We lend demonstration robots to families and show homes, and our own workshop team builds and repairs them.
We need a household mobile manipulator: a wheeled base with one arm and a gripper that tidies toys off the floor.

1. Build 60 robots a year.
2. Hold 1.5 kg in the gripper and grasp things up to 80 mm wide.
3. Pick from the floor up to 500 mm beyond the robot's front. Put things on a table 700 mm high, 200 mm beyond its front.
4. When parked, stay upright with the full load at full reach in any direction.
5. Pass a 500 mm gap with the arm facing forward. Keep the base within 550 mm long, and the whole robot within 65 kg so that two people can load it into a van.
6. Drive at 0.8 m/s on clear floor, and cross sills and rug edges 10 mm high.
7. When the red stop button is pressed or the supply fails, stop the base within 0.3 m from full speed. The arm must not sink and the grip must not open. Afterwards a helper must be able to push the arm aside, roll the base away and open the fingers.
8. Touching a foot or chair leg at floor level must stop the drive.
9. See the floor ahead, obstacles ahead and beside the robot, and the object being grasped.
10. Run 3 hours from a 24 V battery at 150 W on average. Charge on our docks, whose two-pole contact is centred 110 mm above the floor and meets the robot's rear. One person must be able to change the battery by opening one cover.
11. Take the tools in our store, which fit an ISO 9409-1-40-4-M6 flange.
12. Have covers that wipe clean and come off for repairs with the arm in place.

It works in dry, heated rooms on hard floors and short carpet.

# The design

**What the reach asks of the arm**

The shoulder axis is 484 mm above the floor and 86 mm ahead of the waist axis. With the tool pointing down, the closed fingertips are 339 mm below the wrist axis. The robot's front is 272 mm ahead of the waist.

- Floor: the wrist is 686 mm out and 145 mm down from the shoulder, so 701 mm away.
- Table, with 50 mm to spare: 386 mm out and 605 mm up, so 718 mm.

An upper arm of 380 mm and a forearm of 405 mm with a 69 mm elbow offset give 380 + √(405² + 69²) = 791 mm. That covers both.

**Choices weighed at these limits**

| Question | Chosen | Alternative | Why it loses |
|---|---|---|---|
| Lifting | six-axis arm on the base | arm on a lift column | the column needs about 700 mm of travel, and its carriage must still get the gripper down to the floor |
| Support | two driven wheels at mid-length, four castors | two front wheels, one rear castor | the support is only 80 mm to each side at mid-length; the loaded centre of mass goes 127 mm out |
| Wheel springing | sprung, locked when parked | always free | free wheels leave the castors as the side support, at 131 − 15 = 116 mm |
| | | rigid wheels | a front castor on a 10 mm sill lifts them off the floor |
| Joint gears | strain wave | planetary | 10 arc minutes of play is 3 mm at the load, 1.11 m out |
| Finger drive | worm | spur gears | they need a brake to hold without current |

**Standing up with the arm out**

Estimated masses give arm, gripper and load a moment of 6.8 kg m about the waist. At 52 kg plus load this moves the centre of mass 127 mm sideways; the tyres stand at 161 mm. Rearward is worst, at about 133 mm, since waist and battery sit behind the middle; the castors can touch down at 151 mm. The base must therefore be heavy: the chassis and deck are 15 and 10 mm steel. The controllers limit the tool to 1 m/s, and the base drives only with the tool within 550 mm of the waist.

Calipers lock both swing arms once the wheels have stopped. The wheels trail from low pivots ahead of them, so forward thrust presses them down.

**Torque at each joint**

Shoulder, stretched: 1.3×0.19 + 2.0×0.40 + 1.5×0.62 + 0.9×0.84 + 1.5×1.00 + 1.5×1.11 = 5.9 kg m, or 58 N m. The others follow in the same way.

| Joint | Static need, N m | Rated / peak | Brake at output |
|---|---|---|---|
| Waist | none on a level floor | 60 / 107 | 96 |
| Shoulder | 58 | 60 / 107 | 96 |
| Elbow | 28 | 30 / 60 | 50 |
| Forearm roll | 8 | 30 / 60 | 50 |
| Wrist pitch | 8 | 10 / 28 | 15 |
| Tool roll | near none | 10 / 28 | 15 |

Three module sizes serve six joints. Each has a frameless motor, strain wave gear, crossed roller bearing, spring-applied brake and two encoders round a hollow shaft. The waist bearing's tilt, 67 N m on a 52 mm roller circle, counts as 2 × 67 / 0.052 = 2.6 kN; its static rating has to be compared with that. The upper arm's slimmest part, about 49 × 60 mm with a 4 mm wall, sees about 15 MPa at 107 N m. Eight radial M3 screws join a large module to its link, at 107 / 0.039 / 8 = 343 N each.

**Fingers that stay shut**

The motor's 0.65 N m through a 36:1 worm that passes 40 % gives 4.7 N m a finger, or 65 N on a 72 mm link. Holding 1.5 kg takes 15 N a jaw at a friction of 0.5. The worm's lead angle is 4.8°, below the 7° friction angle that this efficiency implies. As 40 % is a guess and shaking lowers friction, locking has to be tested; if the worm creeps, the motor needs a brake. The parallelogram linkage opens to 95 mm.

**Making 60 a year**

| Pieces | Material | Process and what it asks |
|---|---|---|
| Chassis, deck, arm plate | S235 | laser-cut, drilled in jigs; flat outlines |
| Box floor | 6061-T6 | the same |
| Brackets, fan stand, battery straps | S235 | laser-cut and bent; one thickness each |
| Camera mast, scanner seat, gripper adapter | 5052-H32 | laser-cut and bent |
| Arm links and joint housings | A356 | sand-cast; draft, 4 mm general walls, stock at bores |
| Output flanges | 7075-T6 | turned; bearing and seal seats in one chucking |
| Gear housings, motor cases, end plates, foot, tool flange | 6061-T6 | turned |
| Rotor shafts | C45 | turned |
| Gripper body and links | 6061-T6 | milled; finger cranks and carriers laser-cut, then faced |
| Skirt halves, box shells | ABS | vacuum-formed at 3 mm; leaning walls |
| Vent panel, tray, mask, arm caps | PA12 | nylon powder printing; clips and ribs in one piece |

Closed hollow links cannot be milled from one block, and 60 a year would hardly use a steel mould.

Bought parts include the hub motors, castors, calipers, gears, bearings, motors, battery, computer, scanner and cameras.

**Stopping and letting go**

The stop button's two contacts drop two relays in series. These cut arm, gripper and wheels, and springs apply the brakes. Two hold-to-run buttons, fed ahead of the relays, free the arm and the wheels. With a flat battery they would be dead, so a small second one in the control box feeds them then: 0.75 Ah at 3 A, the most that their rail gives, lasts 15 minutes. A 2.5 mm hexagon key through the gripper's nose opens the fingers.

The bumper slides 10 mm on two posts in vees, so a side push also drives it back. A switch on either side stops the wheels. Close to the skirt the bumper would lie 13 mm behind the front camera, and upright chair legs would meet camera and box first. It therefore stands further out by this lead and its own stroke, 13 + 10 = 23 mm, which costs 10 mm of reach. A lid welded into it keeps toys out of the gap behind.

**Cables**

Supply, CAN and brake release run through 8 mm bores from joint to joint. The gripper and wrist camera cables are tied outside the arm, where they can be changed without opening joints.

**Assembly and service**

Modules are run in on the bench. The chassis gets its castors, wheels and springs, then bumper, deck, box floor and arm plate. The arm is built on that plate from the foot out. The box then closes round the foot along a seam through the arm's hole, so it also opens with the arm in place. Each skirt half comes off sideways after four screws. A wheel unit drops out below after four screws, with its lock released.

**Check against the brief**

| Need | Verdict |
|---|---|
| 1. 60 a year | processes suit it; not costed |
| 2. 1.5 kg, 80 mm | opening met, 95 mm; load to be tested: the shoulder needs 58 of its 60 N m and the elbow 28 of its 30, by estimated masses |
| 3. Reach | met: 590 mm on the floor, 320 mm at the table |
| 4. Upright when parked | to be tested: about 18 mm in reserve rearward at 52 kg, about 35 mm at 60 kg; a braked arm can lift the base: the rear castors must move back |
| 5. Gap, length, mass | gap and length met: about 450 mm wide with the cable's bow, base 469 mm; mass open: 52 kg by estimate, perhaps 60 kg, before any ballast, to be weighed |
| 6. Speed | met: 680°/s on 170 mm wheels is 1.0 m/s; short carpet's drag has to be measured |
| 6. Sills | to be tested: wheel travel is 13 mm; at 60 kg the two front castors ask about 150 N, driving forward, the tyres give at least 248 N at a friction of 0.7 |
| 7. Stop | to be tested: two 8 N m brakes could give 188 N, but braking eases the trailing wheels' load, so the tyres pass 177 N at a friction of 0.7; that is 0.17 m from 1 m/s at 60 kg plus load, and the closing time on top |
| 7. Hold and release | arm held: the brakes give 1.6 times the static need or more; the grip, and whether a freed arm sinks, to be tested; release open: with the loaded arm out to a side the wheel release can tip the base, so the calipers need their own output; when the supply itself has failed, the second battery frees arm and wheels for 15 minutes |
| 8. Touch | missed at the rear and along most of the sides, which have no bumper; in front the bumper's lower edge, 29 mm up, can pass over toes and flat chair runners, so it must come lower; otherwise to be tested for feet and chair legs: the stroke suffices only up to 0.15 m/s; above that the base drives only forward over floor the camera has seen free |
| 9. Sight | missed low down beside the robot, otherwise to be tested: there are a scanner and three depth cameras, but the lower one looks level from 166 mm up and may miss the floor close ahead, so it must tilt down; beside the robot only the scanner looks, about 220 mm up, so lower things need sensors of their own |
| 10. Battery | run time to be tested: 480 Wh / 150 W = 3.2 h, with a new battery drained fully; worn to 80 % it gives 2.6 h, so the pack needs about 24 Ah; dock height and battery change met: contacts at 110 mm in the rear door, four screws to open; the dock's contact spacing and polarity have to be asked |
| 11. Tool flange | met for tools with a hole for the 6 mm dowel, which stays in the flange and stands out 7 mm; for others it must be made removable |
| 12. Covers | met: painted faces; skirt halves come off after four screws each, the vent panel after two, then the box shells after three each, round the arm's foot |

Still open:

- Shoulder and elbow have little continuous torque to spare; if the weighed arm asks more, they need larger modules.
- The outside cables cut the travel of waist and forearm roll; how far has to be worked out.

**Tipping, trapped hands and unfelt chair legs**

None of these changes is in the model that follows; all of them hold up its loan to families.

- Rearward stability in motion depends on the tool's speed limit. Parked at 52 kg, 53.5 × 18 / 1066 = 0.9 kg more on the gripper tips it. When the shoulder's brake catches the arm on its way down, it adds up to 96 − 58 = 38 N m, and 53.5 × 9.81 × 0.018 = 9.4 N m already lifts the base. The rear castors must stand further back, with ballast if the sides need it; how much has to be worked out for that stop, within 550 mm and 65 kg.
- Rear and sides need contact edges that stop the wheels and leave the dock's contacts free. To stop from 0.15 m/s they must yield 10 mm, like the bumper, and so stand out beyond these contacts; how far the docks reach in has to be asked.
- The wheel release opens the calipers too. With the loaded arm out to a side, the centre of mass at 52 kg then lies 127 − 116 = 11 mm beyond the castors, and the base can tip. The calipers need an output of their own, which this button leaves dead.
- The arm has no hard stops and no torque sensors; contact force is judged from motor current. The force on a trapped hand must be measured, and by it the speed limit set and the current, beyond what the load itself asks, at which the arm stops. The fingers' limit, now 160 N a jaw, must be set likewise.

design.py (build123d, millimetres) builds the pieces and their assembly, and ends with product, the parts list, where each made piece names the folder of its shop programs. Its other words: bodies: what moves as one, the first standing still; joins: how the copies of a body hold; joints: a tree, each at 0 in the pose drawn; stops: copies that meet at the end of a range; loops: pins that close a linkage; couples: gears, screws, belts and cables; rolls: how it runs on the floor; springs: their two ends; cables: drawn only; order: each copy with the way it comes from, and how far; show: about six seconds of the product at work; along: threaded on before the wire is fixed; yearly: how many are made in a year; spec: the ratings, loads, sizes and flows of such a product; drives: what moves each axis; tools: tool points with their payload; tolerances: datums, sizes and fits that matter, by piece. Part 1 of 5:

FILE: design.py
"""Floor-tidying mobile manipulator: wheeled base, control box, six-axis arm and two-finger gripper. +x is the front."""

import functools
import math
from dataclasses import dataclass

from build123d import *


UP = (Align.CENTER, Align.CENTER, Align.MIN)
DOWN = (Align.CENTER, Align.CENTER, Align.MAX)
PITCH = {2.5: 0.45, 3: 0.5, 4: 0.7, 5: 0.8, 6: 1, 8: 1.25, 12: 1}  # M12 is the fine thread of the sockets
CLEAR = {2.5: 2.9, 3: 3.4, 4: 4.5, 5: 5.5, 6: 6.6, 8: 9}
SINK = 2.24  # head of a countersunk screw, in diameters
BREAK = 0.4  # lead-in chamfer and broken edge
PLATE_CORNER = 1.5  # corners in the outlines of chassis and deck
PLAY = 0.04  # slip fits, off the shaft
GRIP = 0.02  # press fits

# ---- Arm: axes and pose
ARM_X, FOOT_Z = -21, 312
SHOULDER_HEIGHT, SHOULDER_OFFSET, UPPER_ARM, ELBOW_OFFSET, FOREARM = 172, 86, 380, 69, 405
WAIST_ANGLE, LEAN, FOREARM_DIP, TOOL_TILT = 2.5, 3, 1, 1
WAIST_FACE, SHOULDER_FACE, ELBOW_FACE, ROLL_FACE, PITCH_FACE, TOOL_FACE = 112, 64, 64, 80, 48, 109  # output faces, from the crossing axes
TOOL_FLANGE_T, TOOL_PCD, TOOL_RECESS, TOOL_THREAD, TOOL_PIN = 8, 40, 25, 6, 6  # ISO 9409-1-40-4-M6
FOOT_FLANGE, FOOT_FLANGE_T, FOOT_PCD, FOOT_BORE, FOOT_DOWEL = 110, 8, 97, 72, 5

# ---- Arm: castings and caps
BARREL_WALL, CAST_WALL, STOCK, PRINT, CAST_DRAFT, BLEND = 3, 4, 2, 22, 1.2, 6
WAIST_RIM, SHOULDER_RIM, ELBOW_RIM, ROLL_RIM, PITCH_RIM = (112, 22), (92, 14), (89, 10), (88, 10), (78, 0)  # rim's distance from the output face, slant
WAIST_DOME, SHOULDER_DOME, ELBOW_DOME, ROLL_DOME, PITCH_DOME = 13, 22, 17, 15, 12
CAP_WALL, CAP_SPIGOT, CAP_PLAY, CAP_NUB, CAP_NUB_HOLE, CAP_NUB_DEPTH = 2, 8, 0.25, 0.8, 4.2, 8
CAP_TAB_W, CAP_TAB_T, CAP_TAB_L, CAP_SLIT, CAP_CATCH = {"large": 15, "medium": 12, "small": 10}, 1.5, 10, 1.2, 2.6  # spring tabs
CAP_SPIGOT_WALLS = {"large": 2.5, "medium": 1.5, "small": 1.5}
BAND_W, BAND_T = 7, 0.8
UPPER_TIE, FOREARM_TIE, FOREARM_STRAP, TIE_TAIL = (252, 3.6, 1, 0.62), (255, 3.6, 1, 0.16), (91, 25, 1.5), 24  # start along the link, width, thickness, head
CONNECTOR = Pos(393, -10, 814) * Rot(0, 19, 0)
# Rows of the flowing links: two ends of the section in the parting plane, half width across it, wall
UPPER_ARM_ROWS = [(65, 42, 67, -42, 42, 8), (68, 43, 88, -35, 41, 6), (69.5, 46, 108, -14, 40, 4.5), (70, 52, 121, 18, 39, 4), (70, 66, 126, 56, 38, 4),
                  (68, 110, 124, 110, 35, 4), (66, 190, 118, 190, 32, 4), (66, 270, 115, 270, 30, 4), (68, 322, 116, 330, 31, 4), (69, 336, 112, 362, 32, 4),
                  (68.5, 342, 101, 391, 33, 4.5), (67.5, 344.5, 85, 409, 34.5, 6), (65, 345, 67, 415, 35, 8)]
FOREARM_ROWS = [(83, -35, 83, 35, 35, 8), (105, -35, 105, 35, 35, 5), (130, -33, 130, 35, 34, 4), (175, -20, 175, 37, 28, 4), (222, -1, 222, 45, 24, 4),
                (262, 19, 262, 56, 23, 4), (300, 34, 300, 64, 23, 4), (345, 40, 345, 66, 23, 4), (398, 42, 398, 64, 24, 4)]
FOREARM_BOSS_H = 31
SHOULDER_WEB = [(6, -80, 6, -8, 36, 4), (26, -62, 26, 6, 38, 4), (44, -47, 44, 16, 36, 4), (62, -39, 62, 28, 30, 4), (84, -36, 84, 36, 20, 4)]
ELBOW_WEB = [(-31, 2, 31, 2, 16, 4), (-24, 20, 33, 20, 24, 4), (-12, 34, 38, 34, 28, 4), (-8, 50, 44, 50, 29, 4), (-4, 66, 48, 66, 28, 4)]
WRIST_CAP_CHIN = 9

# ---- Joint modules, from the output face backward
FLANGE_T, RUN_GAP, RING_T, WASHER_T, RADIAL_Z = 8, 0.5, 3, 2, 3.2
MOUTH = FLANGE_T + RUN_GAP + RING_T
KEY_PIN, KEY_PIN_L, KEY_SEAT, KEY_Z, KEYWAY, KEYWAY_L = 2, 4, 3, 2.5, 3, 4  # a cross pin clocks each end of a module in a half-round groove
TUBE_D, TUBE_WALL = 10, 1
SEAL_SECTION, SEAL_W, SEAL_GRIP, LIP_GRIP, HUB_NOSE = 3.5, 3, 0.15, 0.3, 1.5
SHAFT_BORE, SHAFT_END, SHAFT_FLAT, SHAFT_SHOULDER = 11, 14, 6.5, 17
SPLINE_PIN, SPLINE_PIN_L, SPLINE_PIN_HOLE = 3, 10, 3.1  # the pilot centres the circular spline; the dowels only clock it
NIP = 0.03  # the crossed roller bearing's seats are turned this much shorter than its measured width, so that ring and washer clamp it
BALL_BORE, BALL_OD, BALL_W, BALL_LIP, BALL_SEAT, BALL_SLIP = 15, 24, 5, 22, 23.99, 24.03  # bearing 6802: the front one is lightly pressed, the rear one floats
WAVE_BORE, WAVE_OD, WAVE_T, WAVE_ROOM, WAVE_PRESS = 18.5, 22.2, 0.25, 1, 0.15
SHIM_T, END_FLOAT, STOP_LEDGE = 0.3, 0.1, 22.6  # the shim behind the rear bearing is picked so that it meets the end plate's ledge within this float
CASE_WALL, PILOT, END_GAP, CUP_BOSS_T, CUP_PLAY = 6, 2, 0.5, 3, 0.03
POST_R, POST_D, POST_H, POST_ANGLES, LEAD_ANGLE, SLEEVE_WALL = 16.5, 4.5, 6, (30, 150, 270), 90, 0.5
MOTOR_RING, MOTOR_RING_BORE, MOTOR_RING_H, OUTPUT_RING, OUTPUT_RING_H, RING_RISE, BRAKE_LEAD_ANGLE = 27, 22, 3, 15, 2.5, 4.3, -35
RING_HUB, RING_HUB_BORE, RING_HUB_DROP, RING_HUB_SEAT = 16, 12.8, 2.8, 4  # the motor ring's hub reaches into the brake, down to a shoulder of the shaft
BOARD_T, DRIVE_D, DRIVE_BORE, DRIVE_NOTCH = 1.6, 47, 6, (10, 19)
MOTOR_PLUG, BRAKE_PLUG, PLUG_MOUTH, PLUG_Z = (0, 10.5), (9, -17), 4, 1.4
BUS_PLUG_R, BUS_PLUG_ANGLES = 15, (-30, 210)  # both bus plugs open toward the board's middle
HARNESS_D, HARNESS_BEND, WIRE_D, WIRE_BEND, LINER_LIP, LINER_LIP_T, TUBE_BUSH_L = 4, 12.5, 1.3, 5, 8.5, 1, 6


@dataclass(frozen=True)
class Module:
    """One size of hollow joint: crossed roller bearing, strain wave gear, frameless motor, brake and two encoders."""

    name: str
    barrel: float
    roller: tuple  # bore, outside, width, rollers' circle
    gear: tuple  # size, ratio, continuous and peak N m
    spline: tuple  # outside, width, bolt circle
    cup: float
    boss: tuple  # outside, bolt circle, screws, their thread and length, pilot
    motor: tuple  # outside, stack, end winding, air gap's diameter, rotor's bore, N m
    brake: tuple  # diameter, height, N m
    screws: int
    radial_z: float
    tie: tuple  # tie screws, their phase and length, angle of the two dowels
    bore: float
    lead: float

    seat = property(lambda m: m.barrel - 2 * BARREL_WALL)
    pitch_d = property(lambda m: m.gear[0] * 2.54)
    cup_z = property(lambda m: MOUTH + m.roller[2] + WASHER_T)
    case_z = property(lambda m: m.cup_z + m.cup)
    spline_z = property(lambda m: m.case_z - m.spline[1])
    stack_z = property(lambda m: m.case_z + CASE_WALL + END_GAP + m.motor[2])
    plate_z = property(lambda m: m.stack_z + m.motor[1] + m.motor[2] + END_GAP)
    brake_z = property(lambda m: m.plate_z + CASE_WALL)
    rear_ball_z = property(lambda m: m.plate_z - WAVE_ROOM - SHIM_T)
    post_z = property(lambda m: m.brake_z + m.brake[1])
    board_z = property(lambda m: m.post_z + POST_H)
    lead_hole = property(lambda m: m.lead + 2 * SLEEVE_WALL)
    lead_r = property(lambda m: (m.motor[0] - m.lead_hole) / 2 - 0.5)
    shaft_z = property(lambda m: m.spline_z - HUB_NOSE + SEAL_W + 0.2)


# Motor x ratio x 0.75 gives the continuous torque; brake x ratio is 1.7 times what the stretched, loaded arm asks, or more
LARGE = Module("large", 84, (40, 65, 10, 52), (20, 120, 60, 107), (70, 7.5, 62), 21, (36, 27, 8, 5, 14, 18), (56, 16, 4, 40, 30, 0.7), (55, 8.5, 0.8), 8, 17, (12, 0.5, 50, 0), 56, 4)
MEDIUM = Module("medium", 70, (30, 55, 10, 41.5), (17, 100, 30, 60), (60, 6.5, 54), 18, (30, 22, 8, 4, 12, 14), (48, 13, 3.5, 34, 26, 0.4), (47, 8.5, 0.5), 6, 26.5, (12, 0.5, 45, 0), 47, 4)
SMALL = Module("small", 58, (25, 41, 8, 32), (14, 100, 10, 28), (50, 6, 44), 14, (24, 18, 8, 3, 12, 12), (38, 8, 3, 25.5, 17, 0.14), (29, 7.5, 0.15), 6, 24, (6, 0, 40, 45), 37.5, 3)

# ---- Gripper, from the tool face downward
CAMERA_PLATE_T, CAMERA_X, CAMERA_HOLES = 4, 78, 45
CAMERA = (25, 90, 25)  # depth camera with two M3 holes in its back
PILOT_RING = (19, 28, 4)  # bore, collar, length in the flange's recess
CAMERA_LEAD, LEAD_CLIP_AT, LEAD_CLIP = 4.5, (48, -35), (10, 1.2, 10.5)  # the clip under the plate: width, thickness, from the lead to its screw
PALM_X, PALM_HALF, PALM_TOP, PALM_KNEE, PALM_END, PALM_NOSE, PALM_EDGE = (-22, 30), 46, -11, -95, -111, 27, 1.5
PALM_SLOT, PALM_SLOT_TOP, PALM_SCREW_Z, PALM_SCREWS = (-9.3, 5.2), -68, -26, 16
PALM_WEB, COVER_X, COVER_TOP, COVER_SCREWS = 5, 20, -60, ((41.5, -64.5), (20, -106.5))  # half the web between the fingers' slots; the cover over the gears
GEAR_ROOM, GEAR_WALL, WHEEL_HUB, WHEEL_NOSE, WHEEL_RIM, HUB_GAP = 40, 2, 24, 10, 38.4, 0.1  # a wheel's hub closes its hole in the grease room's wall
HEAD_ROOM, HEAD_NOTCH = 6.2, 3.5  # for the heads of the motor's screws
WORM_X, WORM_PD, WORM_L, WORM_MODULE, WORM_TEETH, WHEEL_W, BACKLASH, TIP_RELIEF = 11.5, 12, 20, 1, 36, 8, 0.2, 0.15
GEARMOTOR_D, GEARMOTOR_L, GEARMOTOR_Z, GEARMOTOR_PCD, GEARMOTOR_PILOT, GEARMOTOR_SHAFT, GEARMOTOR_FLAT, WORM_ROOM = 32, 46, -57, 26, 3, 6, 2.5, 15
GRIP_DRIVER, DRIVER_POCKET, PALM_POCKET, PALM_WALL = (8, 26, 22), (9, 32, 23), (47, 22.5, 47), 5
CRANK_PIVOT, INNER_PIVOT = ((WORM_PD + WORM_MODULE * WORM_TEETH) / 2, -82), (10, -103.5)
THRUST_D, THRUST_H, THRUST_BLOCK, WORM_HUB = 12, 4.5, (4, 14.8, 3.5), 9  # a thrust ball bearing F6-12M at each end of the worm; the block's bore, diameter, height
ADJUSTER, HAND_KEY = (8, 10, 4), 2.5  # the hollow screw under the block: thread, length, hexagon; the key that passes it and winds the fingers open by hand
LINK, FINGER_OPEN, FINGER_SWING, TOE_IN = 72, 38, 41, 0.5  # the pads' tips meet first, and the rubber takes up the pins' play
KNUCKLE, KNUCKLE_PITCH = (61, -91), 13
PIN, PIN_HOLE, OUTER_PIN_L, CRANK_T, CRANK_HUB, LINK_R, OUTER_W, INNER_W, FORK = 4, 4.03, 35, 10, 13, 4.5, 30, 18, 10.2
PIVOT, PIVOT_HOLE, WHEEL_PIN, WHEEL_PIN_R = 5, 5.03, 4, 8.5
PIN_SEAT, PIVOT_SEAT, WHEEL_PIN_SEAT = (round(d - GRIP, 2) for d in (PIN, PIVOT, WHEEL_PIN))
TIP, PAD_T, TIP_DROP, TAIL, TIP_SCREWS, TIP_SPARES = (24, 40, 5), 1.5, 6, (7, 18), (4.5, 13), (16.5, 9)
SOCKET_Z, SOCKET_LEAD_X = -60, -14.5

# ---- Base
SKIRT_L, SKIRT_W, SKIRT_R, SKIRT_Z, SKIRT_TOP, SKIRT_DRAFT, SKIRT_EDGE, SKIRT_FLANGE, SHELL = 436, 390, 85, 30, 212, 1.5, 6, 12, 3
BULGE_X, BULGE_TOP, BULGE_R, BULGE_H, BULGE_SLOPE = (-146, 52), 148, 40, 8, 50
MASK_TOP_W, MASK_BOTTOM_W, MASK_Z, MASK_R, MASK_LAP, MASK_CAMERA_Z = 290, 262, 130, 18, 8, 166
MASK_LUG, MASK_LUG_AT = (23, 16, 4), (198, 100)  # the mask hangs under the deck
SKIRT_SEAM_Y, SKIRT_MAGNET, SKIRT_MAGNET_AT = 92, (8, 5), (120, 201.5)  # the skirt's halves come off sideways, each after four screws, with box and arm in place
LIGHT_ANGLES, LIGHT_T, LIGHT_W = (32, 72), 10, 10
BUMPER_T, BUMPER_H, BUMPER_GAP, BUMPER_SIDE_GAP, BUMPER_R, BUMPER_END, BUMPER_CORNER, BUMPER_REVEAL = 6, 76, 27, 4.5, 80, 126, 15, 2.5  # at full stroke its front is level with the upper camera's
BUMPER_LID = (10, 150, 0.3)  # inner edge, in from the skirt's lower edge; where its ends lie; play beside the bumper's legs
# The bumper's shelf slides on the chassis. Two springs push it forward until two posts lie in the vees of its windows, so that a push from the side drives it back too
BUMPER_STROKE, BUMPER_FLOAT, SHELF_WING, SHELF_REAR, SHELF_BAR = 10, 3, 47, 120, 14
SHELF_SLOT = 9  # from this stroke on each post runs in a slot, into which its window narrows: the bumper meets its stop centred
BUMPER_POST_X, BUMPER_POST_D, BUMPER_POST_HEAD, SHELF_PLAY = 140, 10, (24, 3), 0.4
BUMPER_SWITCH_X, BUMPER_SWITCH, SWITCH_LEVER, SWITCH_HOLES = 170, (10, 20, 6.4), 2, 9.5  # subminiature lever switch
BUMPER_SPRING_Y, BUMPER_SPRING = 60, (10, 0.9, 10, 46)  # outside, wire, coils, free length: 10 N each, 19 at full stroke
BUMPER_POCKET = (10.5, 3)  # across and deep, in the bumper's back: the seat of a spring's front end
BUMPER_SPRING_HOLE, BUMPER_SPRING_NOTCH = (10.5, 22), (18, 14)  # across and deep, from the chassis' edge; the notch lets the spring follow sideways
SKIRT_SCREW_X, SKIRT_SCREW_Z = (-108, 114), 47
# The sprung wheels bear 60 % of the weight. Once the wheels are braked and have come to rest, a spring-applied caliper locks each swing arm, and the robot stands rigid on tyres and castors.
# Limits that the controllers keep: the tool moves at 1 m/s at most, at which a stop has half the energy that would tip the robot; the base drives only with the tool within 550 of the waist's axis, and over 0.15 m/s,
# from which it stops within the bumper's stroke, only forward and where the lower camera has seen free floor
CHASSIS_Z, CHASSIS_T, CHASSIS_INSET, DECK_Z, DECK_T, DECK_INSET, DECK_WINDOW = 65, 15, 11, 198, 10, 13, ((-150, 0), (76, 220))
WHEEL_D, WHEEL_WIDTH, WHEEL_Y, AXLE_D, AXLE_FLAT = 170, 46, 161, 15, 6.5
# Each wheel trails on an arm whose pivot lies low and ahead, so that its own thrust presses it down: at a sill it bears 1.6 times its load at rest
SWING_Y, SWING_T, SWING_PIVOT, SWING_R, SWING_HUB, SWING_ANGLE = 113, 20, (85, 49), 11, 17, 9
SWING_PIN, BLOCK_T, BLOCK_EAR, BLOCK_SCREWS = (10, 40), 10, 10, 36
LOCK_X, LOCK_SIDE, LOCK_COIL, LOCK_JAW, LOCK_PAD, LOCK_GAP, LOCK_SCREWS = -81, 50, 22, (30, 8), 20, 0.2, 30  # the caliper on the arm's tail
FLANGED_BUSH_BORE = 10  # shaft diameter
FLANGED_BUSH_OD = 12  # housing bore
FLANGED_BUSH_L = 10  # length in all, flange included
FLANGED_BUSH_FLANGE = 18  # flange diameter
FLANGED_BUSH_T = 1  # flange thickness
FLANGED_BUSH_CH = 0.8  # length of the lead-in outside
SPRING_OD, SPRING_WIRE, SPRING_COILS, SPRING_FREE, SPRING_SEAT, SPRING_TONGUE = 31, 2.8, 10, 146, (25, 10), 15  # with its own weight each wheel presses with 177 N
CORNER_POST, CORNER_POST_D = (108, 140), 16
CASTORS, CASTOR_D, CASTOR_W, CASTOR_PLATE, CASTOR_HOLES, CASTOR_TRAIL = ((-166, 131), (166, 131)), 50, 20, 50, 38, 15
BATTERY, BATTERY_X, BATTERY_PAD, STRAP_X = (200, 150, 100), -103, (40, 3), 62  # at the rear, against the arm's weight
BATTERY_GRIP, BATTERY_GRIP_Z, BATTERY_PLUG_D, BATTERY_PLUG_L, BATTERY_PLUG_Z, BATTERY_PLUG_SCREWS = (90, 30, 28), 62, 20, 12, 30, 34
DOOR, DOOR_Z, DOOR_SCREW_Y, DOOR_SCREW_Z, DOOR_PAD, DOOR_PADS = (183, 175), 118, 86, (100, 180), (40, 24, 10), (158, 60)  # its screws fit one way only
SCANNER_X, SCANNER_D, SCANNER_H, SCANNER_Z, SCANNER_HOLES, SCANNER_POSTS = 135, 76, 41, 188, 40, (64, 72)
CHARGER, CHARGER_Z = (70, 36), 110
DUCT, DUCT_D, DUCT_WALL = (-88, 92), 30, 1.5

# ---- Control box
BOX_Z, BOX_LEVELS = 232, [(232, -218, 238, 196, 70), (400, -190, 229, 187, 56)]  # z, rear, front, half width, corner
ROOF, ROOF_EDGE = [(-230, 385), (-20, 380), (250, 333)], 12
CROWN_X, CROWN_HALF, CROWN_R, CROWN_Z, CROWN_FALL, CROWN_SLOPE, CROWN_EDGE = (-172, 197), 160, 32, 384, 2.3, 30, 12
SEAM, ARM_HOLE, FORM_PLAY, REAR_PLAY = 0.6, 92, 0.14, 0.24  # a formed wall comes out a little thick, most at the back
TRAY_X, TRAY_Y, TRAY_R, TRAY_FLOOR, TRAY_FALL, TRAY_LEADS = (-78, 122), 14, 42, 341, 9, (-52, 78)
TRAY_LEGS, TRAY_LEG_H, TRAY_BOSS, GROMMET = [Pos(70, 140), Pos(-56, 140)], 60, 14, (14, 20, 25)
PANEL = [(-134, 232), (105, 232), (105, 345), (-40, 367), (-134, 369)]
VENT_X, VENT_COUNT, VENT_W, VENT_LOW, VENT_MARGIN = (-122, 97), 40, 2.6, 323, 5
PANEL_RIM, PANEL_GUSSET, PANEL_GUSSET_BARS = (2.5, 11), (2.6, 38), (13, 23)  # thickness and depth; the vent bars that the gussets stand behind
STOP_X, STOP_Z, STOP_RECESS, STOP_DEPTH, STOP_RUN_OUT, STOP_HOLE = -19, 266, 48, 14, 1, 16.2
SPEAKER_X, SPEAKER_Z, SPEAKER_D, SPEAKER_HOLE = 144, 303, 44, 38
FRONT_CAMERA_X, FRONT_CAMERA_Z = 216, 322
BOX_SCREW_X, BOX_SCREW_Y, BOX_SCREW_Z = (-118, 59), 100, 246
FLOOR_T, FLOOR_INSET = 5, 5
ARM_PLATE, ARM_POSTS, ARM_POST_D, ARM_POST_BORE, ARM_BOLT = (140, 126, 10), (108, 94), 22, 10, 6
CONTROLLER_D, CONTROLLER_HOLES, CONTROLLER_BORE, STANDOFF = 66, 38, 10, 10
CONTROLLER_PLUGS = {"supply": (-20, 0), "computer": (20, 0), "joints": (0, 20), "resistor": (0, -20), "release": (0, 17)}
POWER_BOARD, POWER_BOARD_Y, POWER_HOLES, POWER_X = (104, 138), -7, (94, 114), -150
POWER_PLUGS = {"battery": (42, 41), "wheels": (-44, 39), "arm": (-33, 39), "gripper": (-21, 44), "base": (-8, 40), "converter": (4, 40), "dock": (22, 53), "bus": (-6, 56),
               "switch": (32, -55), "fan": (18, -55), "guard": (-3, -55), "stop": (-26, -55), "buttons": (4, -69), "wheel release": (22, -69), "arm release": (38, -69), "reserve": (-16, -69)}
PORTS, PORTS_Z, SWITCH_Y, SWITCH_HOLE = (62, 40), 305, -80, 20
BUTTON_Y, BUTTON_HOLE, BUTTON_DEPTH = {"reset": 62, "arm release": 87, "wheel release": 112}, 16.5, 26
FAN, FAN_AT, FAN_HOLES = (60, 15), (-92, -160, 335), 50
# Bought units on the plates: size, place
WHEEL_DRIVER = ((92, 130, 31), (72, 0))
BASE_CONTROLLER = ((76, 110, 38), (158, 0))
COMPUTER = ((90, 103, 35), (130, -75))
USB_HUB = ((79, 126, 27), (130, 85))
CONVERTER = ((74, 64, 32), (5, 125))
BRAKE_RESISTOR = ((24, 50, 15), (ARM_X, 0))
RELEASE_BATTERY = ((54, 62, 34), (-155, -122))
EAR = 6

# ---- Frames of the links, as posed
FOOT = Pos(ARM_X, 0, FOOT_Z)
SHOULDER = FOOT * Pos(0, 0, SHOULDER_HEIGHT) * Rot(0, 0, WAIST_ANGLE)
UPPER = SHOULDER * Pos(SHOULDER_OFFSET, 0, 0) * Rot(0, LEAN, 0)
ELBOW = UPPER * Pos(0, 0, UPPER_ARM) * Rot(0, FOREARM_DIP - LEAN, 0)
FORE = ELBOW * Pos(0, 0, ELBOW_OFFSET)
WRIST = FORE * Pos(FOREARM, 0, 0) * Rot(0, TOOL_TILT, 0)
TOOL = WRIST * Pos(0, 0, -TOOL_FACE - TOOL_FLANGE_T)
WORLD = Location()
FLIP = Rot(180, 0, 0)
# Each module in its housing: z runs in from the output face, +y points to where its leads leave
J1 = Pos(0, 0, -WAIST_FACE) * Rot(0, 0, -90)
J2 = Pos(SHOULDER_OFFSET, SHOULDER_FACE, 0) * Rot(90, 0, 0) * Rot(0, 0, 90)
J3 = Pos(0, ELBOW_FACE, 0) * Rot(90, 0, 0)
J4 = Pos(ROLL_FACE, 0, ELBOW_OFFSET) * Rot(0, -90, 0) * Rot(0, 0, 90)
J5 = Pos(0, PITCH_FACE, 0) * Rot(90, 0, 0) * Rot(0, 0, 180)
J6 = Pos(0, 0, -TOOL_FACE) * Rot(0, 0, 180)


# ================================================================ Features


def tan(degrees):
    return math.tan(math.radians(degrees))


def polar(r, degrees):
    return r * math.cos(math.radians(degrees)), r * math.sin(math.radians(degrees))


def angles(count, phase=0.0):
    return [360 * (k + phase) / count for k in range(count)]


def ring_of(r, z, turns, facing=WORLD):
    """Places on a bolt circle."""
    return [Rot(0, 0, a) * Pos(r, 0, z) * facing for a in turns]


def round_about(r, z, turns):
    """Places on a cylinder, with z pointing outward."""
    return ring_of(r, z, turns, Rot(0, 90, 0))


def grid(dx, dy, z=0.0, centre=(0, 0)):
    return [Pos(centre[0] + sx * dx / 2, centre[1] + sy * dy / 2, z) for sx in (-1, 1) for sy in (-1, 1)]


def chamfered(outline):
    """An outline of (r, z) or (r, z, chamfer) as plain corners."""
    out = []
    for k, (r, z, *size) in enumerate(outline):
        for other in (outline[k - 1], outline[(k + 1) % len(outline)]) if size else ():
            run = math.hypot(other[0] - r, other[1] - z)
            out.append((r + (other[0] - r) * size[0] / run, z + (other[1] - z) * size[0] / run))
        out += [] if size else [(r, z)]
    return out


def half_section(outline):
    with BuildSketch(Plane.XZ) as sketch:
        with BuildLine():
            Polyline(*chamfered(outline), close=True)
        make_face()
    return sketch.sketch


def sleeve(bore, outside, low, high, edge=0.0):
    corner = (edge,) if edge else ()
    return [(bore / 2, low, *corner), (outside / 2, low, *corner), (outside / 2, high, *corner), (bore / 2, high, *corner)]


@dataclass(frozen=True)
class Holes:
    """Like holes; each place lies on the face with z pointing out. A blind thread has three more pitches of pilot hole."""

    places: list
    d: float
    depth: float
    tapped: bool = False
    blind: bool = False
    sink: float = 0.0
    reamed: bool = False

    pilot = property(lambda h: round(h.d - PITCH[h.d] + 0.01, 1))
    pilot_depth = property(lambda h: h.depth + 3 * PITCH[h.d] * h.blind)


def clearance(places, thread, depth, sunk=False):
    return Holes(places, CLEAR[thread], depth, sink=round(SINK * thread + 0.1, 1) * sunk)


def threads(places, thread, depth, blind=False):
    return Holes(places, thread, depth, tapped=True, blind=blind)


def drill(*sets):
    """Cuts sets of holes from the part that is being built."""
    for holes in sets:
        r, mouth = holes.d / 2, max(holes.sink, holes.d) / 2
        outline = [(0, 0.5), *([(mouth + 0.5, 0.5), (r, r - mouth)] if holes.sink else [(r, 0.5)]), (r, -holes.depth)]
        if holes.tapped and holes.blind:
            outline += [(holes.pilot / 2, -holes.depth), (holes.pilot / 2, -holes.pilot_depth), (0, -holes.pilot_depth - 0.3 * holes.pilot)]
        else:
            outline += [(0, -holes.depth - 0.3 * holes.d * holes.blind)]
        cutter = turned(tuple(outline))
        add([place * Rot(0, 0, 90) * cutter for place in holes.places], mode=Mode.SUBTRACT)


@functools.cache
def turned(outline):
    with BuildPart() as part:
        revolve(half_section(outline), Axis.Z)
    return part.part


def rod(d, low, high):
    return turned(((0, low), (d / 2, low), (d / 2, high), (0, high)))


def beyond(place, size=1200):
    """All that lies on the +z side of a plane."""
    return place * Solid.make_box(size, size, size / 2, Plane((-size / 2, -size / 2, 0)))


def eased(rows, count):
    """Rows at even steps, on curves that pass through the given ones and never overshoot them."""
    steps = [math.hypot(a[0] + a[2] - b[0] - b[2], a[1] + a[3] - b[1] - b[3]) ** 0.7 for a, b in zip(rows, rows[1:])]
    rates = [[(v - u) / h for u, v in zip(a, b)] for a, b, h in zip(rows, rows[1:], steps)]
    slopes = [rates[0], *([2 * p * q / (p + q) if p * q > 0 else 0 for p, q in zip(a, b)] for a, b in zip(rates, rates[1:])), rates[-1]]
    out = []
    for i in range(count):
        s, k = i * sum(steps) / (count - 1), 0
        while k < len(steps) - 1 and s > steps[k]:
            s, k = s - steps[k], k + 1
        t, h = s / steps[k], steps[k]
        out.append([(1 + 2 * t) * (1 - t) ** 2 * a + t * (1 - t) ** 2 * h * p + t * t * (3 - 2 * t) * b + t * t * (t - 1) * h * q for a, b, p, q in zip(rows[k], rows[k + 1], slopes[k], slopes[k + 1])])
    return out


def oval(row, plane, inset=0.0):
    """A link's section, square to the parting plane, in four quarters."""
    a, b = plane.from_local_coords(Vector(*row[0:2])), plane.from_local_coords(Vector(*row[2:4]))
    along, across, step = (b - a).normalized() * ((b - a).length / 2 - inset), plane.z_dir * (row[4] - inset), math.pi / 8
    points = [(a + b) / 2 + along * math.cos(k * step) + across * math.sin(k * step) for k in range(17)]
    ways = [(across * math.cos(k * step) - along * math.sin(k * step)) * step for k in range(17)]
    return Wire([Edge.make_spline(points[k : k + 5], [ways[k], ways[k + 4]], parameters=list(range(5)), scale=False) for k in range(0, 16, 4)])


def flowing(rows, plane, hollow=False, count=24):
    """A smooth link through its rows, or the room inside it."""
    return Solid.make_loft([oval(row, plane, row[5] * hollow) for row in eased(rows, count)])


@dataclass(frozen=True)
class Strip:
    """Bent sheet: flats along x with bends between them; a positive angle folds up. Holes are (flat, along, across, diameter, tapped)."""

    t: float
    width: float
    flats: tuple
    bends: tuple
    holes: tuple = ()
    radius: float = 0.0
    corners: tuple = (3, 3)

    r = property(lambda s: s.radius or s.t)

    def start(self, index):
        """Where a flat begins, on the sheet's underside."""
        place = WORLD
        for length, angle in zip(self.flats[:index], self.bends):
            centre = self.t + self.r if angle > 0 else -self.r
            place = place * Pos(length, 0, centre) * Rot(0, -angle, 0) * Pos(0, 0, -centre)
        return place

    def hole(self, index, top=True):
        """A hole's place on the top face or the underside, with z pointing out."""
        flat, along, across = self.holes[index][:3]
        return self.start(flat) * (Pos(along, across, self.t) if top else Pos(along, across, 0) * FLIP)


def folded(strip):
    with BuildPart() as part:
        for k, length in enumerate(strip.flats):
            with BuildSketch(Plane(strip.start(k))) as flat:
                Rectangle(length, strip.width, align=(Align.MIN, Align.CENTER))
                for end in [0] * (k == 0) + [length] * (k == len(strip.bends)):
                    for side, radius in zip((-1, 1), strip.corners):
                        fillet(flat.vertices().sort_by_distance((end, side * strip.width / 2, 0))[0], radius)
                for on, along, across, d, _ in strip.holes:
                    if on == k:
                        with Locations((along, across)):
                            Circle(d / 2, mode=Mode.SUBTRACT)
            extrude(amount=strip.t)
        for k, angle in enumerate(strip.bends):
            end = strip.start(k) * Pos(strip.flats[k], 0, 0)
            with BuildSketch(Plane(end * Pos(0, 0, strip.t / 2) * Rot(0, 90, 0))):
                Rectangle(strip.t, strip.width)
            centre = end * Pos(0, 0, strip.t + strip.r if angle > 0 else -strip.r)
            revolve(axis=Axis(centre.position, (0, -math.copysign(1, angle), 0)), revolution_arc=abs(angle))
    return part.part


# ================================================================ Arm: castings and caps


def radial_angles(m, leave_out=None):
    return [a for a in angles(m.screws, 0.5) if a != leave_out]


def radial_screws(m, place, z, leave_out=None):
    """Countersunk screws round a barrel; their heads sink just under its skin."""
    return [place * p for p in round_about(m.barrel / 2 - 0.1, z, radial_angles(m, leave_out))]


def rim_place(rim, turn=0):
    """A barrel's open end, slanted about the module's x axis as turned."""
    return Rot(0, 0, turn) * Pos(0, 0, rim[0]) * Rot(rim[1], 0, 0)


def nub_places(m, rim, turn=0):
    return round_about(m.barrel / 2 + 1, rim[0] - CAP_NUB_DEPTH, (turn, turn + 180))


def barrel(m, parting=None, end=150):
    """A joint's barrel with stock on its mouth; one that stands along the pull tapers both ways from the parting."""
    r, start = m.barrel / 2, MOUTH - STOCK
    if parting is None:
        return rod(m.barrel, start, end)
    waist = r + (parting - MOUTH) * tan(CAST_DRAFT)
    return turned(((0, start), (r - STOCK * tan(CAST_DRAFT), start), (waist, parting), (waist - (end - parting) * tan(CAST_DRAFT), end), (0, end)))


def barrel_core(m, end, rim=None):
    """The core with its prints; where it stands along the pull, they taper from the mouth and from the rim's low side."""
    r, start = m.seat / 2 - STOCK, MOUTH - STOCK - PRINT
    if rim is None:
        return rod(2 * r, start, end)
    low = rim[0] - r * tan(rim[1]) - 1
    return turned(((0, start), (r - (MOUTH - start) * tan(CAST_DRAFT), start), (r, MOUTH), (r, low), (r - (end - low) * tan(CAST_DRAFT), end), (0, end)))


def keyway(m, low, high):
    """The groove for a module's cross pin, as a cutter."""
    return Pos(m.seat / 2, 0, 0) * rod(KEYWAY, low, high)


def barrel_bore(m, end=160):
    """The mouth's face, its lead-in, the seat and its groove, as a cutter."""
    r = m.seat / 2
    return turned(((0, 0), (r + 8, 0), (r + 8, MOUTH), (r + BREAK, MOUTH), (r, MOUTH + BREAK), (r, end), (0, end))) + keyway(m, MOUTH - 1, MOUTH + KEYWAY_L)


def socket_keyway(m):
    return keyway(m, FLANGE_T - KEYWAY_L, FLANGE_T + 1)


def rim_width(m, rim):
    return m.barrel / math.cos(math.radians(rim[1])) + 1 + 2 * STOCK * tan(rim[1])


def rim_cut(m, rim):
    """What is milled off a slanted rim that lies across the parting."""
    return rim_place(rim) * rod(rim_width(m, rim), 0, PRINT)


def socket_bore(m):
    """The socket that takes an output flange, as a cutter."""
    r = m.seat / 2
    return turned(((0, 0), (r, 0), (r, FLANGE_T - BREAK), (r + BREAK, FLANGE_T), (r + 8, FLANGE_T), (r + 8, FLANGE_T + 10), (0, FLANGE_T + 10))) + socket_keyway(m)


def housing_holes(m, place, rim=None, turn=0, leave_out=None):
    screws = clearance(radial_screws(m, place, m.radial_z, leave_out), 3, BARREL_WALL + 1, sunk=True)
    return [screws] + ([Holes([place * p for p in nub_places(m, rim, turn)], CAP_NUB_HOLE, BARREL_WALL + 2)] if rim else [])


def socket_holes(m, place, leave_out=None):
    return [clearance(radial_screws(m, place, RADIAL_Z, leave_out), 3, BARREL_WALL + 1, sunk=True)]


ELBOW_TURN = 130
SHOULDER_HOLES = housing_holes(LARGE, J1, WAIST_RIM) + housing_holes(LARGE, J2, SHOULDER_RIM)
ELBOW_HOLES = housing_holes(MEDIUM, J3, ELBOW_RIM, -ELBOW_TURN + 90) + housing_holes(MEDIUM, J4, ROLL_RIM)
WRIST_HOLES = housing_holes(SMALL, J5, PITCH_RIM, leave_out=90) + housing_holes(SMALL, J6)
# The modules as the next link sees them
J2_OUT = Pos(-SHOULDER_OFFSET, 0, 0) * J2
J3_OUT = Pos(0, 0, UPPER_ARM) * J3
J4_OUT = Pos(0, 0, -ELBOW_OFFSET) * J4
J5_OUT = Pos(FOREARM, 0, 0) * J5 * Rot(0, 0, -90)
UPPER_ARM_HOLES = socket_holes(LARGE, J2_OUT) + socket_holes(MEDIUM, J3_OUT)
FOREARM_HOLES = socket_holes(MEDIUM, J4_OUT) + socket_holes(SMALL, J5_OUT, leave_out=90)


def blend(builder, radius):
    """Rounds the creases where a loft runs into a barrel."""
    of = lambda kind: [edge for face in builder.faces() if (face.geom_type == GeomType.BSPLINE) == kind for edge in face.edges()]
    barrels = set(of(False))
    fillet([edge for edge in set(of(True)) if edge in barrels and edge.length > 1], radius)


@functools.cache
def shoulder_outside():
    with BuildPart() as body:
        add(J1 * barrel(LARGE))
        add(J2 * Rot(0, 0, 180) * barrel(LARGE, SHOULDER_FACE))
        add(flowing(SHOULDER_WEB, Plane.XZ, count=9))
        add(J1 * (rod(LARGE.barrel + 3, 0, 200) & beyond(rim_place(WAIST_RIM) * Pos(0, 0, STOCK))), mode=Mode.SUBTRACT)
        add(J2 * (rod(LARGE.barrel + 3, 0, 200) & beyond(rim_place(SHOULDER_RIM))), mode=Mode.SUBTRACT)
    return body.part


@functools.cache
def shoulder_core():
    with BuildPart() as core:
        add(flowing(SHOULDER_WEB, Plane.XZ, hollow=True, count=9))
        add(J1 * barrel_core(LARGE, WAIST_RIM[0] + 2 * PRINT))
        add(J2 * barrel_core(LARGE, SHOULDER_RIM[0] + PRINT + 8, SHOULDER_RIM))
    return core.part


def make_shoulder_housing():
    with BuildPart() as housing:
        add(shoulder_outside())
        add(shoulder_core(), mode=Mode.SUBTRACT)
        add(J1 * rim_cut(LARGE, WAIST_RIM), mode=Mode.SUBTRACT)
        for place in (J1, J2):
            add(place * barrel_bore(LARGE), mode=Mode.SUBTRACT)
        drill(*SHOULDER_HOLES)
    return housing.part


@functools.cache
def elbow_outside():
    with BuildPart() as body:
        add(J3 * (barrel(MEDIUM, ELBOW_FACE) - beyond(rim_place(ELBOW_RIM, 90 - ELBOW_TURN))))
        add(flowing(ELBOW_WEB, Plane.XZ, count=9))
        add(J4 * (barrel(MEDIUM) - beyond(rim_place(ROLL_RIM) * Pos(0, 0, STOCK))))
    return body.part


@functools.cache
def elbow_core():
    with BuildPart() as core:
        add(flowing(ELBOW_WEB, Plane.XZ, hollow=True, count=9))
        add(J3 * barrel_core(MEDIUM, ELBOW_RIM[0] + PRINT + 6, ELBOW_RIM))
        add(J4 * barrel_core(MEDIUM, ROLL_RIM[0] + PRINT + 8))
    return core.part


def make_elbow_housing():
    with BuildPart() as housing:
        add(elbow_outside())
        add(elbow_core(), mode=Mode.SUBTRACT)
        add(J4 * rim_cut(MEDIUM, ROLL_RIM), mode=Mode.SUBTRACT)
        for place in (J3, J4):
            add(place * barrel_bore(MEDIUM), mode=Mode.SUBTRACT)
        drill(*ELBOW_HOLES)
    return housing.part


TOOL_CORE, WRIST_BORE_END = SMALL.seat - 2 * STOCK - 1, SMALL.board_z + 4


@functools.cache
def wrist_outside():
    with BuildPart() as body:
        add(J5 * barrel(SMALL, PITCH_FACE, PITCH_RIM[0]))
        add(J6 * barrel(SMALL, end=TOOL_FACE - 4))
    return body.part


@functools.cache
def wrist_core():
    with BuildPart() as core:
        add(J5 * barrel_core(SMALL, PITCH_RIM[0] + PRINT, PITCH_RIM))
        add(J6 * rod(TOOL_CORE, MOUTH - STOCK - PRINT, TOOL_FACE - 8))
    return core.part


def make_wrist_housing():
    with BuildPart() as housing:
        add(wrist_outside())
        add(wrist_core(), mode=Mode.SUBTRACT)
        add(J5 * barrel_bore(SMALL), mode=Mode.SUBTRACT)
        add(J6 * barrel_bore(SMALL, WRIST_BORE_END), mode=Mode.SUBTRACT)
        drill(*WRIST_HOLES)
    return housing.part


def upper_arm_rows(past):
    y, first, last = SHOULDER_FACE - FLANGE_T - past, UPPER_ARM_ROWS[0], UPPER_ARM_ROWS[-1]
    return [(y, first[1], y, first[3], *first[4:]), *UPPER_ARM_ROWS, (y, last[1], y, last[3], *last[4:])]


@functools.cache
def upper_arm_outside():
    return flowing(upper_arm_rows(STOCK), Plane.YZ, count=40)


@functools.cache
def upper_arm_core():
    return flowing(upper_arm_rows(STOCK + PRINT), Plane.YZ, hollow=True, count=44)


def make_upper_arm():
    with BuildPart() as link:
        add(upper_arm_outside())
        add(upper_arm_core(), mode=Mode.SUBTRACT)
        add(J2_OUT * socket_bore(LARGE), mode=Mode.SUBTRACT)
        add(J3_OUT * socket_bore(MEDIUM), mode=Mode.SUBTRACT)
        drill(*UPPER_ARM_HOLES)
    return link.part


def forearm_rows(past):
    x, first = ROLL_FACE - FLANGE_T - past, FOREARM_ROWS[0]
    return [(x, first[1], x, *first[3:]), *FOREARM_ROWS]


def dome(r, low, start, height):
    """A round boss from low to start, closed by half an ellipsoid."""
    with BuildPart() as part:
        with BuildSketch(Plane.XZ):
            with Locations((0, start)):
                Ellipse(r, height)
                Rectangle(2 * r, 2 * height, align=(Align.MIN, Align.MIN), mode=Mode.INTERSECT)
                Rectangle(r, start - low, align=(Align.MIN, Align.MAX))
        revolve(axis=Axis.Z)
    return part.part


@functools.cache
def forearm_outside():
    with BuildPart() as body:
        add(flowing(forearm_rows(STOCK), Plane.XY))
        add(J5_OUT * FLIP * Rot(0, 0, -90) * dome(SMALL.barrel / 2, -FLANGE_T - STOCK, 1, FOREARM_BOSS_H - FLANGE_T - 1))
        blend(body, BLEND)
    return body.part


@functools.cache
def forearm_core():
    with BuildPart() as core:
        add(flowing(forearm_rows(STOCK + PRINT), Plane.XY, hollow=True))
        add(J5_OUT * FLIP * dome(SMALL.barrel / 2 - 6, -FLANGE_T - STOCK - PRINT, 2, FOREARM_BOSS_H - FLANGE_T - 2 - CAST_WALL))
    return core.part


def make_forearm():
    with BuildPart() as link:
        add(forearm_outside())
        add(forearm_core(), mode=Mode.SUBTRACT)
        add(J4_OUT * socket_bore(MEDIUM), mode=Mode.SUBTRACT)
        add(J5_OUT * socket_bore(SMALL), mode=Mode.SUBTRACT)
        drill(*FOREARM_HOLES)
    return link.part


def cap(m, rim, height, parting=None, chin=0):
    """A gloss dome on a barrel's rim; two spring tabs click into holes of the barrel, through which a pin frees them."""
    r = m.barrel / 2 + (0 if parting is None else (2 * parting - MOUTH - rim[0]) * tan(CAST_DRAFT)) - 0.5
    spigot, seat, stretch = m.seat / 2 - CAP_PLAY, Rot(rim[1], 0, 0), 1 / math.cos(math.radians(rim[1]))
    wall, tab = CAP_SPIGOT_WALLS[m.name], CAP_TAB_W[m.name]
    levels = [(math.cos(t) ** 0.8, math.sin(t) ** 0.9 * height) for t in (math.radians(a) for a in range(0, 89, 11))]
    with BuildPart() as part:
        revolve(half_section(sleeve(2 * (spigot - wall), 2 * spigot, -40, 40)), Axis.Z)
        add(beyond(seat * Pos(0, 0, 0.5)), mode=Mode.SUBTRACT)
        add(beyond(seat * Pos(0, 0, -CAP_SPIGOT) * FLIP), mode=Mode.SUBTRACT)
        Box(m.barrel, tab + 2 * CAP_SLIT, m.barrel, mode=Mode.SUBTRACT)
        with BuildPart():  # the tabs
            revolve(half_section(sleeve(2 * (spigot - CAP_TAB_T), 2 * spigot, -CAP_TAB_L, CAP_TAB_L)), Axis.Z)
            Box(m.barrel, tab, m.barrel, mode=Mode.INTERSECT)
            add(beyond(seat * Pos(0, 0, 0.5)), mode=Mode.SUBTRACT)
        half = CAP_CATCH / 2
        catch = half_section([(spigot - 0.3, -half), (spigot, -half), (spigot + CAP_NUB, half - 0.4), (spigot + CAP_NUB, half), (spigot - 0.3, half)])
        for turn in (0, 180):
            extrude(Rot(0, 0, turn) * Pos(0, 0, -CAP_NUB_DEPTH) * catch, half, both=True)
        shell = Solid.make_loft([oval((-f * r * stretch, z, f * (r * stretch + chin), z, f * r), Plane.YZ) for f, z in levels])
        add(seat * (shell - dome(spigot - wall - 1, -1, 0.5, height - CAP_WALL - 0.5)))
    return part.part


def make_waist_cap():
    return cap(LARGE, WAIST_RIM, WAIST_DOME)


def make_shoulder_cap():
    return cap(LARGE, SHOULDER_RIM, SHOULDER_DOME, SHOULDER_FACE)


def make_elbow_cap():
    return cap(MEDIUM, ELBOW_RIM, ELBOW_DOME, ELBOW_FACE)


def make_roll_cap():
    return cap(MEDIUM, ROLL_RIM, ROLL_DOME)


def make_wrist_cap():
    return cap(SMALL, PITCH_RIM, PITCH_DOME, PITCH_FACE, WRIST_CAP_CHIN)


FOOT_H = SHOULDER_HEIGHT - WAIST_FACE
FOOT_OUTLINE = [(FOOT_BORE / 2, 0, BREAK), (FOOT_FLANGE / 2, 0, BREAK), (FOOT_FLANGE / 2, FOOT_FLANGE_T, BREAK),
                (LARGE.barrel / 2, FOOT_FLANGE_T), (LARGE.barrel / 2, FOOT_H + FLANGE_T), (LARGE.seat / 2, FOOT_H + FLANGE_T, BREAK), (LARGE.seat / 2, FOOT_H), (FOOT_BORE / 2, FOOT_H)]
FOOT_SCREWS = ring_of(FOOT_PCD / 2, FOOT_FLANGE_T, angles(6))
FOOT_DOWELS = ring_of(FOOT_PCD / 2, FOOT_FLANGE_T, (90, 210))
FOOT_HOLES = [clearance(FOOT_SCREWS, 5, FOOT_FLANGE_T), Holes(FOOT_DOWELS, FOOT_DOWEL + 0.1, FOOT_FLANGE_T, reamed=True), *socket_holes(LARGE, Pos(0, 0, FOOT_H))]


def make_foot():
    with BuildPart() as foot:
        revolve(half_section(FOOT_OUTLINE), Axis.Z)
        add(Pos(0, 0, FOOT_H) * socket_keyway(LARGE), mode=Mode.SUBTRACT)
        drill(*FOOT_HOLES)
    return foot.part


TOOL_FLANGE_OUTLINE = [(TOOL_RECESS / 2, -TOOL_FLANGE_T, BREAK), (SMALL.barrel / 2, -TOOL_FLANGE_T, 1), (SMALL.barrel / 2, FLANGE_T, BREAK), (SMALL.seat / 2, FLANGE_T, BREAK), (SMALL.seat / 2, 0), (TOOL_RECESS / 2, 0)]
TOOL_SCREWS = ring_of(TOOL_PCD / 2, 0, angles(4, 0.5), FLIP)
TOOL_DOWEL = Pos(0, TOOL_PCD / 2, 0) * FLIP
TOOL_CLIP_SCREW = round_about(SMALL.barrel / 2, -TOOL_FLANGE_T / 2, [180])  # at the back; a screw plugs this thread, which is there for other tools' leads
TOOL_FLANGE_HOLES = [threads([Pos(0, 0, -TOOL_FLANGE_T) * p for p in TOOL_SCREWS], TOOL_THREAD, TOOL_FLANGE_T),
                     Holes([Pos(0, 0, -TOOL_FLANGE_T) * TOOL_DOWEL], TOOL_PIN - GRIP, TOOL_FLANGE_T, reamed=True), *socket_holes(SMALL, WORLD), threads(TOOL_CLIP_SCREW, 4, 7, blind=True)]


def make_tool_flange():
    with BuildPart() as flange:
        revolve(half_section(TOOL_FLANGE_OUTLINE), Axis.Z)
        add(socket_keyway(SMALL), mode=Mode.SUBTRACT)
        drill(*TOOL_FLANGE_HOLES)
    return flange.part


# ================================================================ Joint modules: each piece is built in the module's frame


def roller_end(m):
    return MOUTH + m.roller[2]


def seal_land(m):
    return m.roller[0] + 5


def ring_bore(m):
    return seal_land(m) + 2 * SEAL_SECTION


def clamp_screws(m, z):
    return ring_of((m.seat + m.roller[1]) / 4, z, angles(m.screws, 0.25), FLIP)

def tie_screws(m, z):
    return ring_of(m.spline[2] / 2, z, angles(*m.tie[:2]))


def spline_pins(m, z):
    return ring_of(m.spline[2] / 2, z, (m.tie[3], m.tie[3] + 180))


def cup_screws(m, z):
    return ring_of(m.boss[1] / 2, z, angles(m.boss[2]))


def posts(z):
    return ring_of(POST_R, z, POST_ANGLES)


def key_places(m):
    """Where the cross pins stand out of the output flange and of the gear housing."""
    return [round_about(m.seat / 2, z, [0]) for z in (FLANGE_T - KEY_Z, MOUTH + KEY_Z)]


def spigot_end(m):
    return m.cup_z + CUP_BOSS_T - 0.3


def output_flange_outline(m):
    """Its hub carries the bearing, and its spigot centres the flexspline."""
    bore, r, land, hub, spigot = TUBE_D / 2 + 0.03, (m.seat - PLAY) / 2, seal_land(m) / 2, m.roller[0] / 2, (m.boss[5] - CUP_PLAY) / 2
    return [(bore, 0, BREAK), (r, 0, BREAK), (r, FLANGE_T, BREAK), (land, FLANGE_T), (land, MOUTH + NIP, BREAK), (hub, MOUTH + NIP), (hub, roller_end(m), BREAK),
            (spigot, roller_end(m)), (spigot, spigot_end(m), 0.3), (bore, spigot_end(m))]


def output_flange_holes(m):
    return [threads(round_about(m.seat / 2, RADIAL_Z, radial_angles(m)), 3, 6, blind=True), threads(cup_screws(m, roller_end(m)), m.boss[3], m.boss[4] - WASHER_T - CUP_BOSS_T + 1.5, blind=True),
            Holes(key_places(m)[0], KEY_PIN - GRIP, KEY_SEAT + 0.5, blind=True, reamed=True)]


def gear_housing_outline(m):
    r, end, spline = (m.seat - PLAY) / 2, m.case_z + PILOT, m.spline[0] / 2 + 0.01
    return [(m.roller[1] / 2, MOUTH, BREAK), (r, MOUTH, BREAK), (r, end, 0.3), (spline, end, 0.3), (spline, m.spline_z), (m.bore / 2, m.spline_z), (m.bore / 2, roller_end(m) - NIP), (m.roller[1] / 2, roller_end(m) - NIP)]


def gear_housing_holes(m):
    wall = (m.seat - (m.roller[1] if m.radial_z < roller_end(m) else m.bore)) / 2
    return [threads(clamp_screws(m, MOUTH), 2.5, 6, blind=True), threads(tie_screws(m, m.spline_z), 3, 8, blind=True), threads(round_about(m.seat / 2, m.radial_z, radial_angles(m)), 3, wall + 0.3),
            Holes(key_places(m)[1], KEY_PIN - GRIP, KEY_SEAT + 0.5, blind=True, reamed=True), Holes(spline_pins(m, m.spline_z), SPLINE_PIN - GRIP, SPLINE_PIN_L / 2 + 1, blind=True, reamed=True)]


def motor_case_outline(m):
    r, end, stator, room, wall = (m.spline[0] - PLAY) / 2, m.plate_z + PILOT, m.motor[0] / 2 + 0.03, m.motor[0] / 2 - 1.2, m.case_z + CASE_WALL
    return [(BALL_LIP / 2, m.case_z), (r, m.case_z, BREAK), (r, end, BREAK), (stator, end, BREAK), (stator, m.stack_z), (room, m.stack_z), (room, wall),
            (BALL_SEAT / 2, wall, BREAK), (BALL_SEAT / 2, wall - BALL_W), (BALL_LIP / 2, wall - BALL_W)]


def motor_case_holes(m):
    return [clearance(tie_screws(m, m.plate_z + PILOT), 3, m.plate_z + PILOT - m.case_z)]


def end_plate_outline(m):
    """The ledge in its bearing seat is the rotor's rearward stop; the wave washer lies inside it."""
    r, spigot, floor = (m.spline[0] - PLAY) / 2, m.motor[0] / 2 + 0.01, m.plate_z + BALL_W
    ledge = floor - WAVE_ROOM + END_FLOAT
    return [(BALL_SLIP / 2, m.plate_z, BREAK), (spigot, m.plate_z, BREAK), (spigot, m.plate_z + PILOT), (r, m.plate_z + PILOT), (r, m.brake_z, BREAK),
            (WAVE_BORE / 2, m.brake_z), (WAVE_BORE / 2, floor), (STOP_LEDGE / 2, floor), (STOP_LEDGE / 2, ledge), (BALL_SLIP / 2, ledge)]


def end_plate_holes(m):
    return [clearance(tie_screws(m, m.brake_z), 3, CASE_WALL - PILOT), threads(posts(m.brake_z), 2.5, CASE_WALL), Holes(ring_of(m.lead_r, m.brake_z, [LEAD_ANGLE]), m.lead_hole, CASE_WALL)]


def rotor_shaft_outline(m):
    bore, end, journal, seat = SHAFT_BORE / 2, (SHAFT_END - PLAY) / 2, BALL_BORE / 2 + 0.005, (m.motor[4] - PLAY) / 2
    front, collar, stack_end, back, hub = m.case_z + CASE_WALL, m.stack_z - 1.5, m.stack_z + m.motor[1], m.rear_ball_z, m.post_z - RING_HUB_DROP
    neck, tip = (RING_HUB_BORE - PLAY) / 2, hub + RING_HUB_SEAT
    rear = [(seat, stack_end, BREAK), (SHAFT_SHOULDER / 2, stack_end), (SHAFT_SHOULDER / 2, back)] if seat > SHAFT_SHOULDER / 2 else [(seat, back, 0.3)]
    return [(bore, m.shaft_z), (end, m.shaft_z, BREAK), (end, m.case_z - END_GAP), (journal, m.case_z - END_GAP, 0.2), (journal, front), (SHAFT_SHOULDER / 2, front), (SHAFT_SHOULDER / 2, collar),
            (seat + 1, collar), (seat + 1, m.stack_z), (seat, m.stack_z), *rear, (journal, back), (journal, m.brake_z + 1.5, 0.2), (end, m.brake_z + 1.5), (end, hub, 0.1), (neck, hub), (neck, tip, 0.3), (bore, tip)]


def shaft_flats(m):
    """Shoulder and direction of the flats that drive the wave generator and the brake's disc."""
    return [(m.case_z - END_GAP, -1), (m.brake_z + 1.5, 1)]


def rotor_shaft(m):
    with BuildPart() as shaft:
        revolve(half_section(rotor_shaft_outline(m)), Axis.Z)
        for z, way in shaft_flats(m):
            with Locations((SHAFT_FLAT - PLAY / 2, 0, z + way * SHAFT_END / 2)):
                Box(1, SHAFT_END, SHAFT_END, align=(Align.MIN, Align.CENTER, Align.CENTER), mode=Mode.SUBTRACT)
    return shaft.part


def flatted_hub(outline, low, high):
    """A turned piece whose bore has the rotor shaft's flat."""
    with BuildPart() as part:
        revolve(half_section(outline), Axis.Z)
        with Locations((SHAFT_FLAT, 0, low)):
            Box(0.8, 6, high - low, align=(Align.MIN, Align.CENTER, Align.MIN))
    return part.part


def lathe_piece(outline, holes=()):
    with BuildPart() as part:
        revolve(half_section(outline), Axis.Z)
        drill(*holes)
    return part.part


def plate(sketch, z, thickness, holes=()):
    with BuildPart() as part:
        extrude(Pos(0, 0, z) * sketch, thickness)
        drill(*holes)
    return part.part


def sharp_corners(outline):
    """The vertices at which two edges meet at an angle."""
    ends = [(edge @ t, edge % t) for edge in outline.edges() for t in (0, 1)]
    ways = lambda corner: [tangent for point, tangent in ends if (point - Vector(corner)).length < 0.01]
    return [corner for corner in outline.vertices() if Vector.cross(*ways(corner)).length > 0.1]


def broken_plate(sketch, z, thickness, holes):
    """A plate that is too large to tumble: its outline and cut-outs are chamfered on both faces."""
    with BuildPart() as part:
        extrude(Pos(0, 0, z) * sketch, thickness)
        chamfer(part.faces().filter_by(Plane.XY).edges(), BREAK)
        drill(*holes)
    return part.part


def annulus(bore, outside):
    with BuildSketch() as sketch:
        Circle(outside / 2)
        Circle(bore / 2, mode=Mode.SUBTRACT)
    return sketch.sketch


def clamp_ring_holes(m):
    return [clearance(clamp_screws(m, MOUTH - RING_T), 2.5, RING_T, sunk=True)]


def cup_washer_holes(m):
    return [clearance(cup_screws(m, m.cup_z), m.boss[3], WASHER_T)]


def clamp_ring(m):
    """Holds the bearing's outer ring; its bore is the seal's seat."""
    with BuildPart() as ring:
        add(plate(annulus(ring_bore(m), m.barrel), MOUTH - RING_T, RING_T, clamp_ring_holes(m)))
        chamfer(ring.faces().sort_by(Axis.Z)[0].edges().filter_by(GeomType.CIRCLE).sort_by(SortBy.RADIUS)[-2], BREAK)
    return ring.part


def cup_washer_outline(m):
    return annulus(m.boss[5] + 0.6, seal_land(m))


def cup_washer(m):
    return plate(cup_washer_outline(m), roller_end(m), WASHER_T, cup_washer_holes(m))


def cable_tube(m):
    return lathe_piece(sleeve(TUBE_D - 2 * TUBE_WALL, TUBE_D, 0, m.post_z + RING_RISE))


def make_large_output_flange():
    return lathe_piece(output_flange_outline(LARGE), output_flange_holes(LARGE))


def make_medium_output_flange():
    return lathe_piece(output_flange_outline(MEDIUM), output_flange_holes(MEDIUM))


def make_small_output_flange():
    return lathe_piece(output_flange_outline(SMALL), output_flange_holes(SMALL))


def make_large_gear_housing():
    return lathe_piece(gear_housing_outline(LARGE), gear_housing_holes(LARGE))


def make_medium_gear_housing():
    return lathe_piece(gear_housing_outline(MEDIUM), gear_housing_holes(MEDIUM))


def make_small_gear_housing():
    return lathe_piece(gear_housing_outline(SMALL), gear_housing_holes(SMALL))


def make_large_motor_case():
    return lathe_piece(motor_case_outline(LARGE), motor_case_holes(LARGE))


def make_medium_motor_case():
    return lathe_piece(motor_case_outline(MEDIUM), motor_case_holes(MEDIUM))


def make_small_motor_case():
    return lathe_piece(motor_case_outline(SMALL), motor_case_holes(SMALL))


def make_large_end_plate():
    return lathe_piece(end_plate_outline(LARGE), end_plate_holes(LARGE))


def make_medium_end_plate():
    return lathe_piece(end_plate_outline(MEDIUM), end_plate_holes(MEDIUM))


def make_small_end_plate():
    return lathe_piece(end_plate_outline(SMALL), end_plate_holes(SMALL))


def make_large_rotor_shaft():
    return rotor_shaft(LARGE)


def make_medium_rotor_shaft():
    return rotor_shaft(MEDIUM)


def make_small_rotor_shaft():
    return rotor_shaft(SMALL)


def make_large_clamp_ring():
    return clamp_ring(LARGE)


def make_medium_clamp_ring():
    return clamp_ring(MEDIUM)
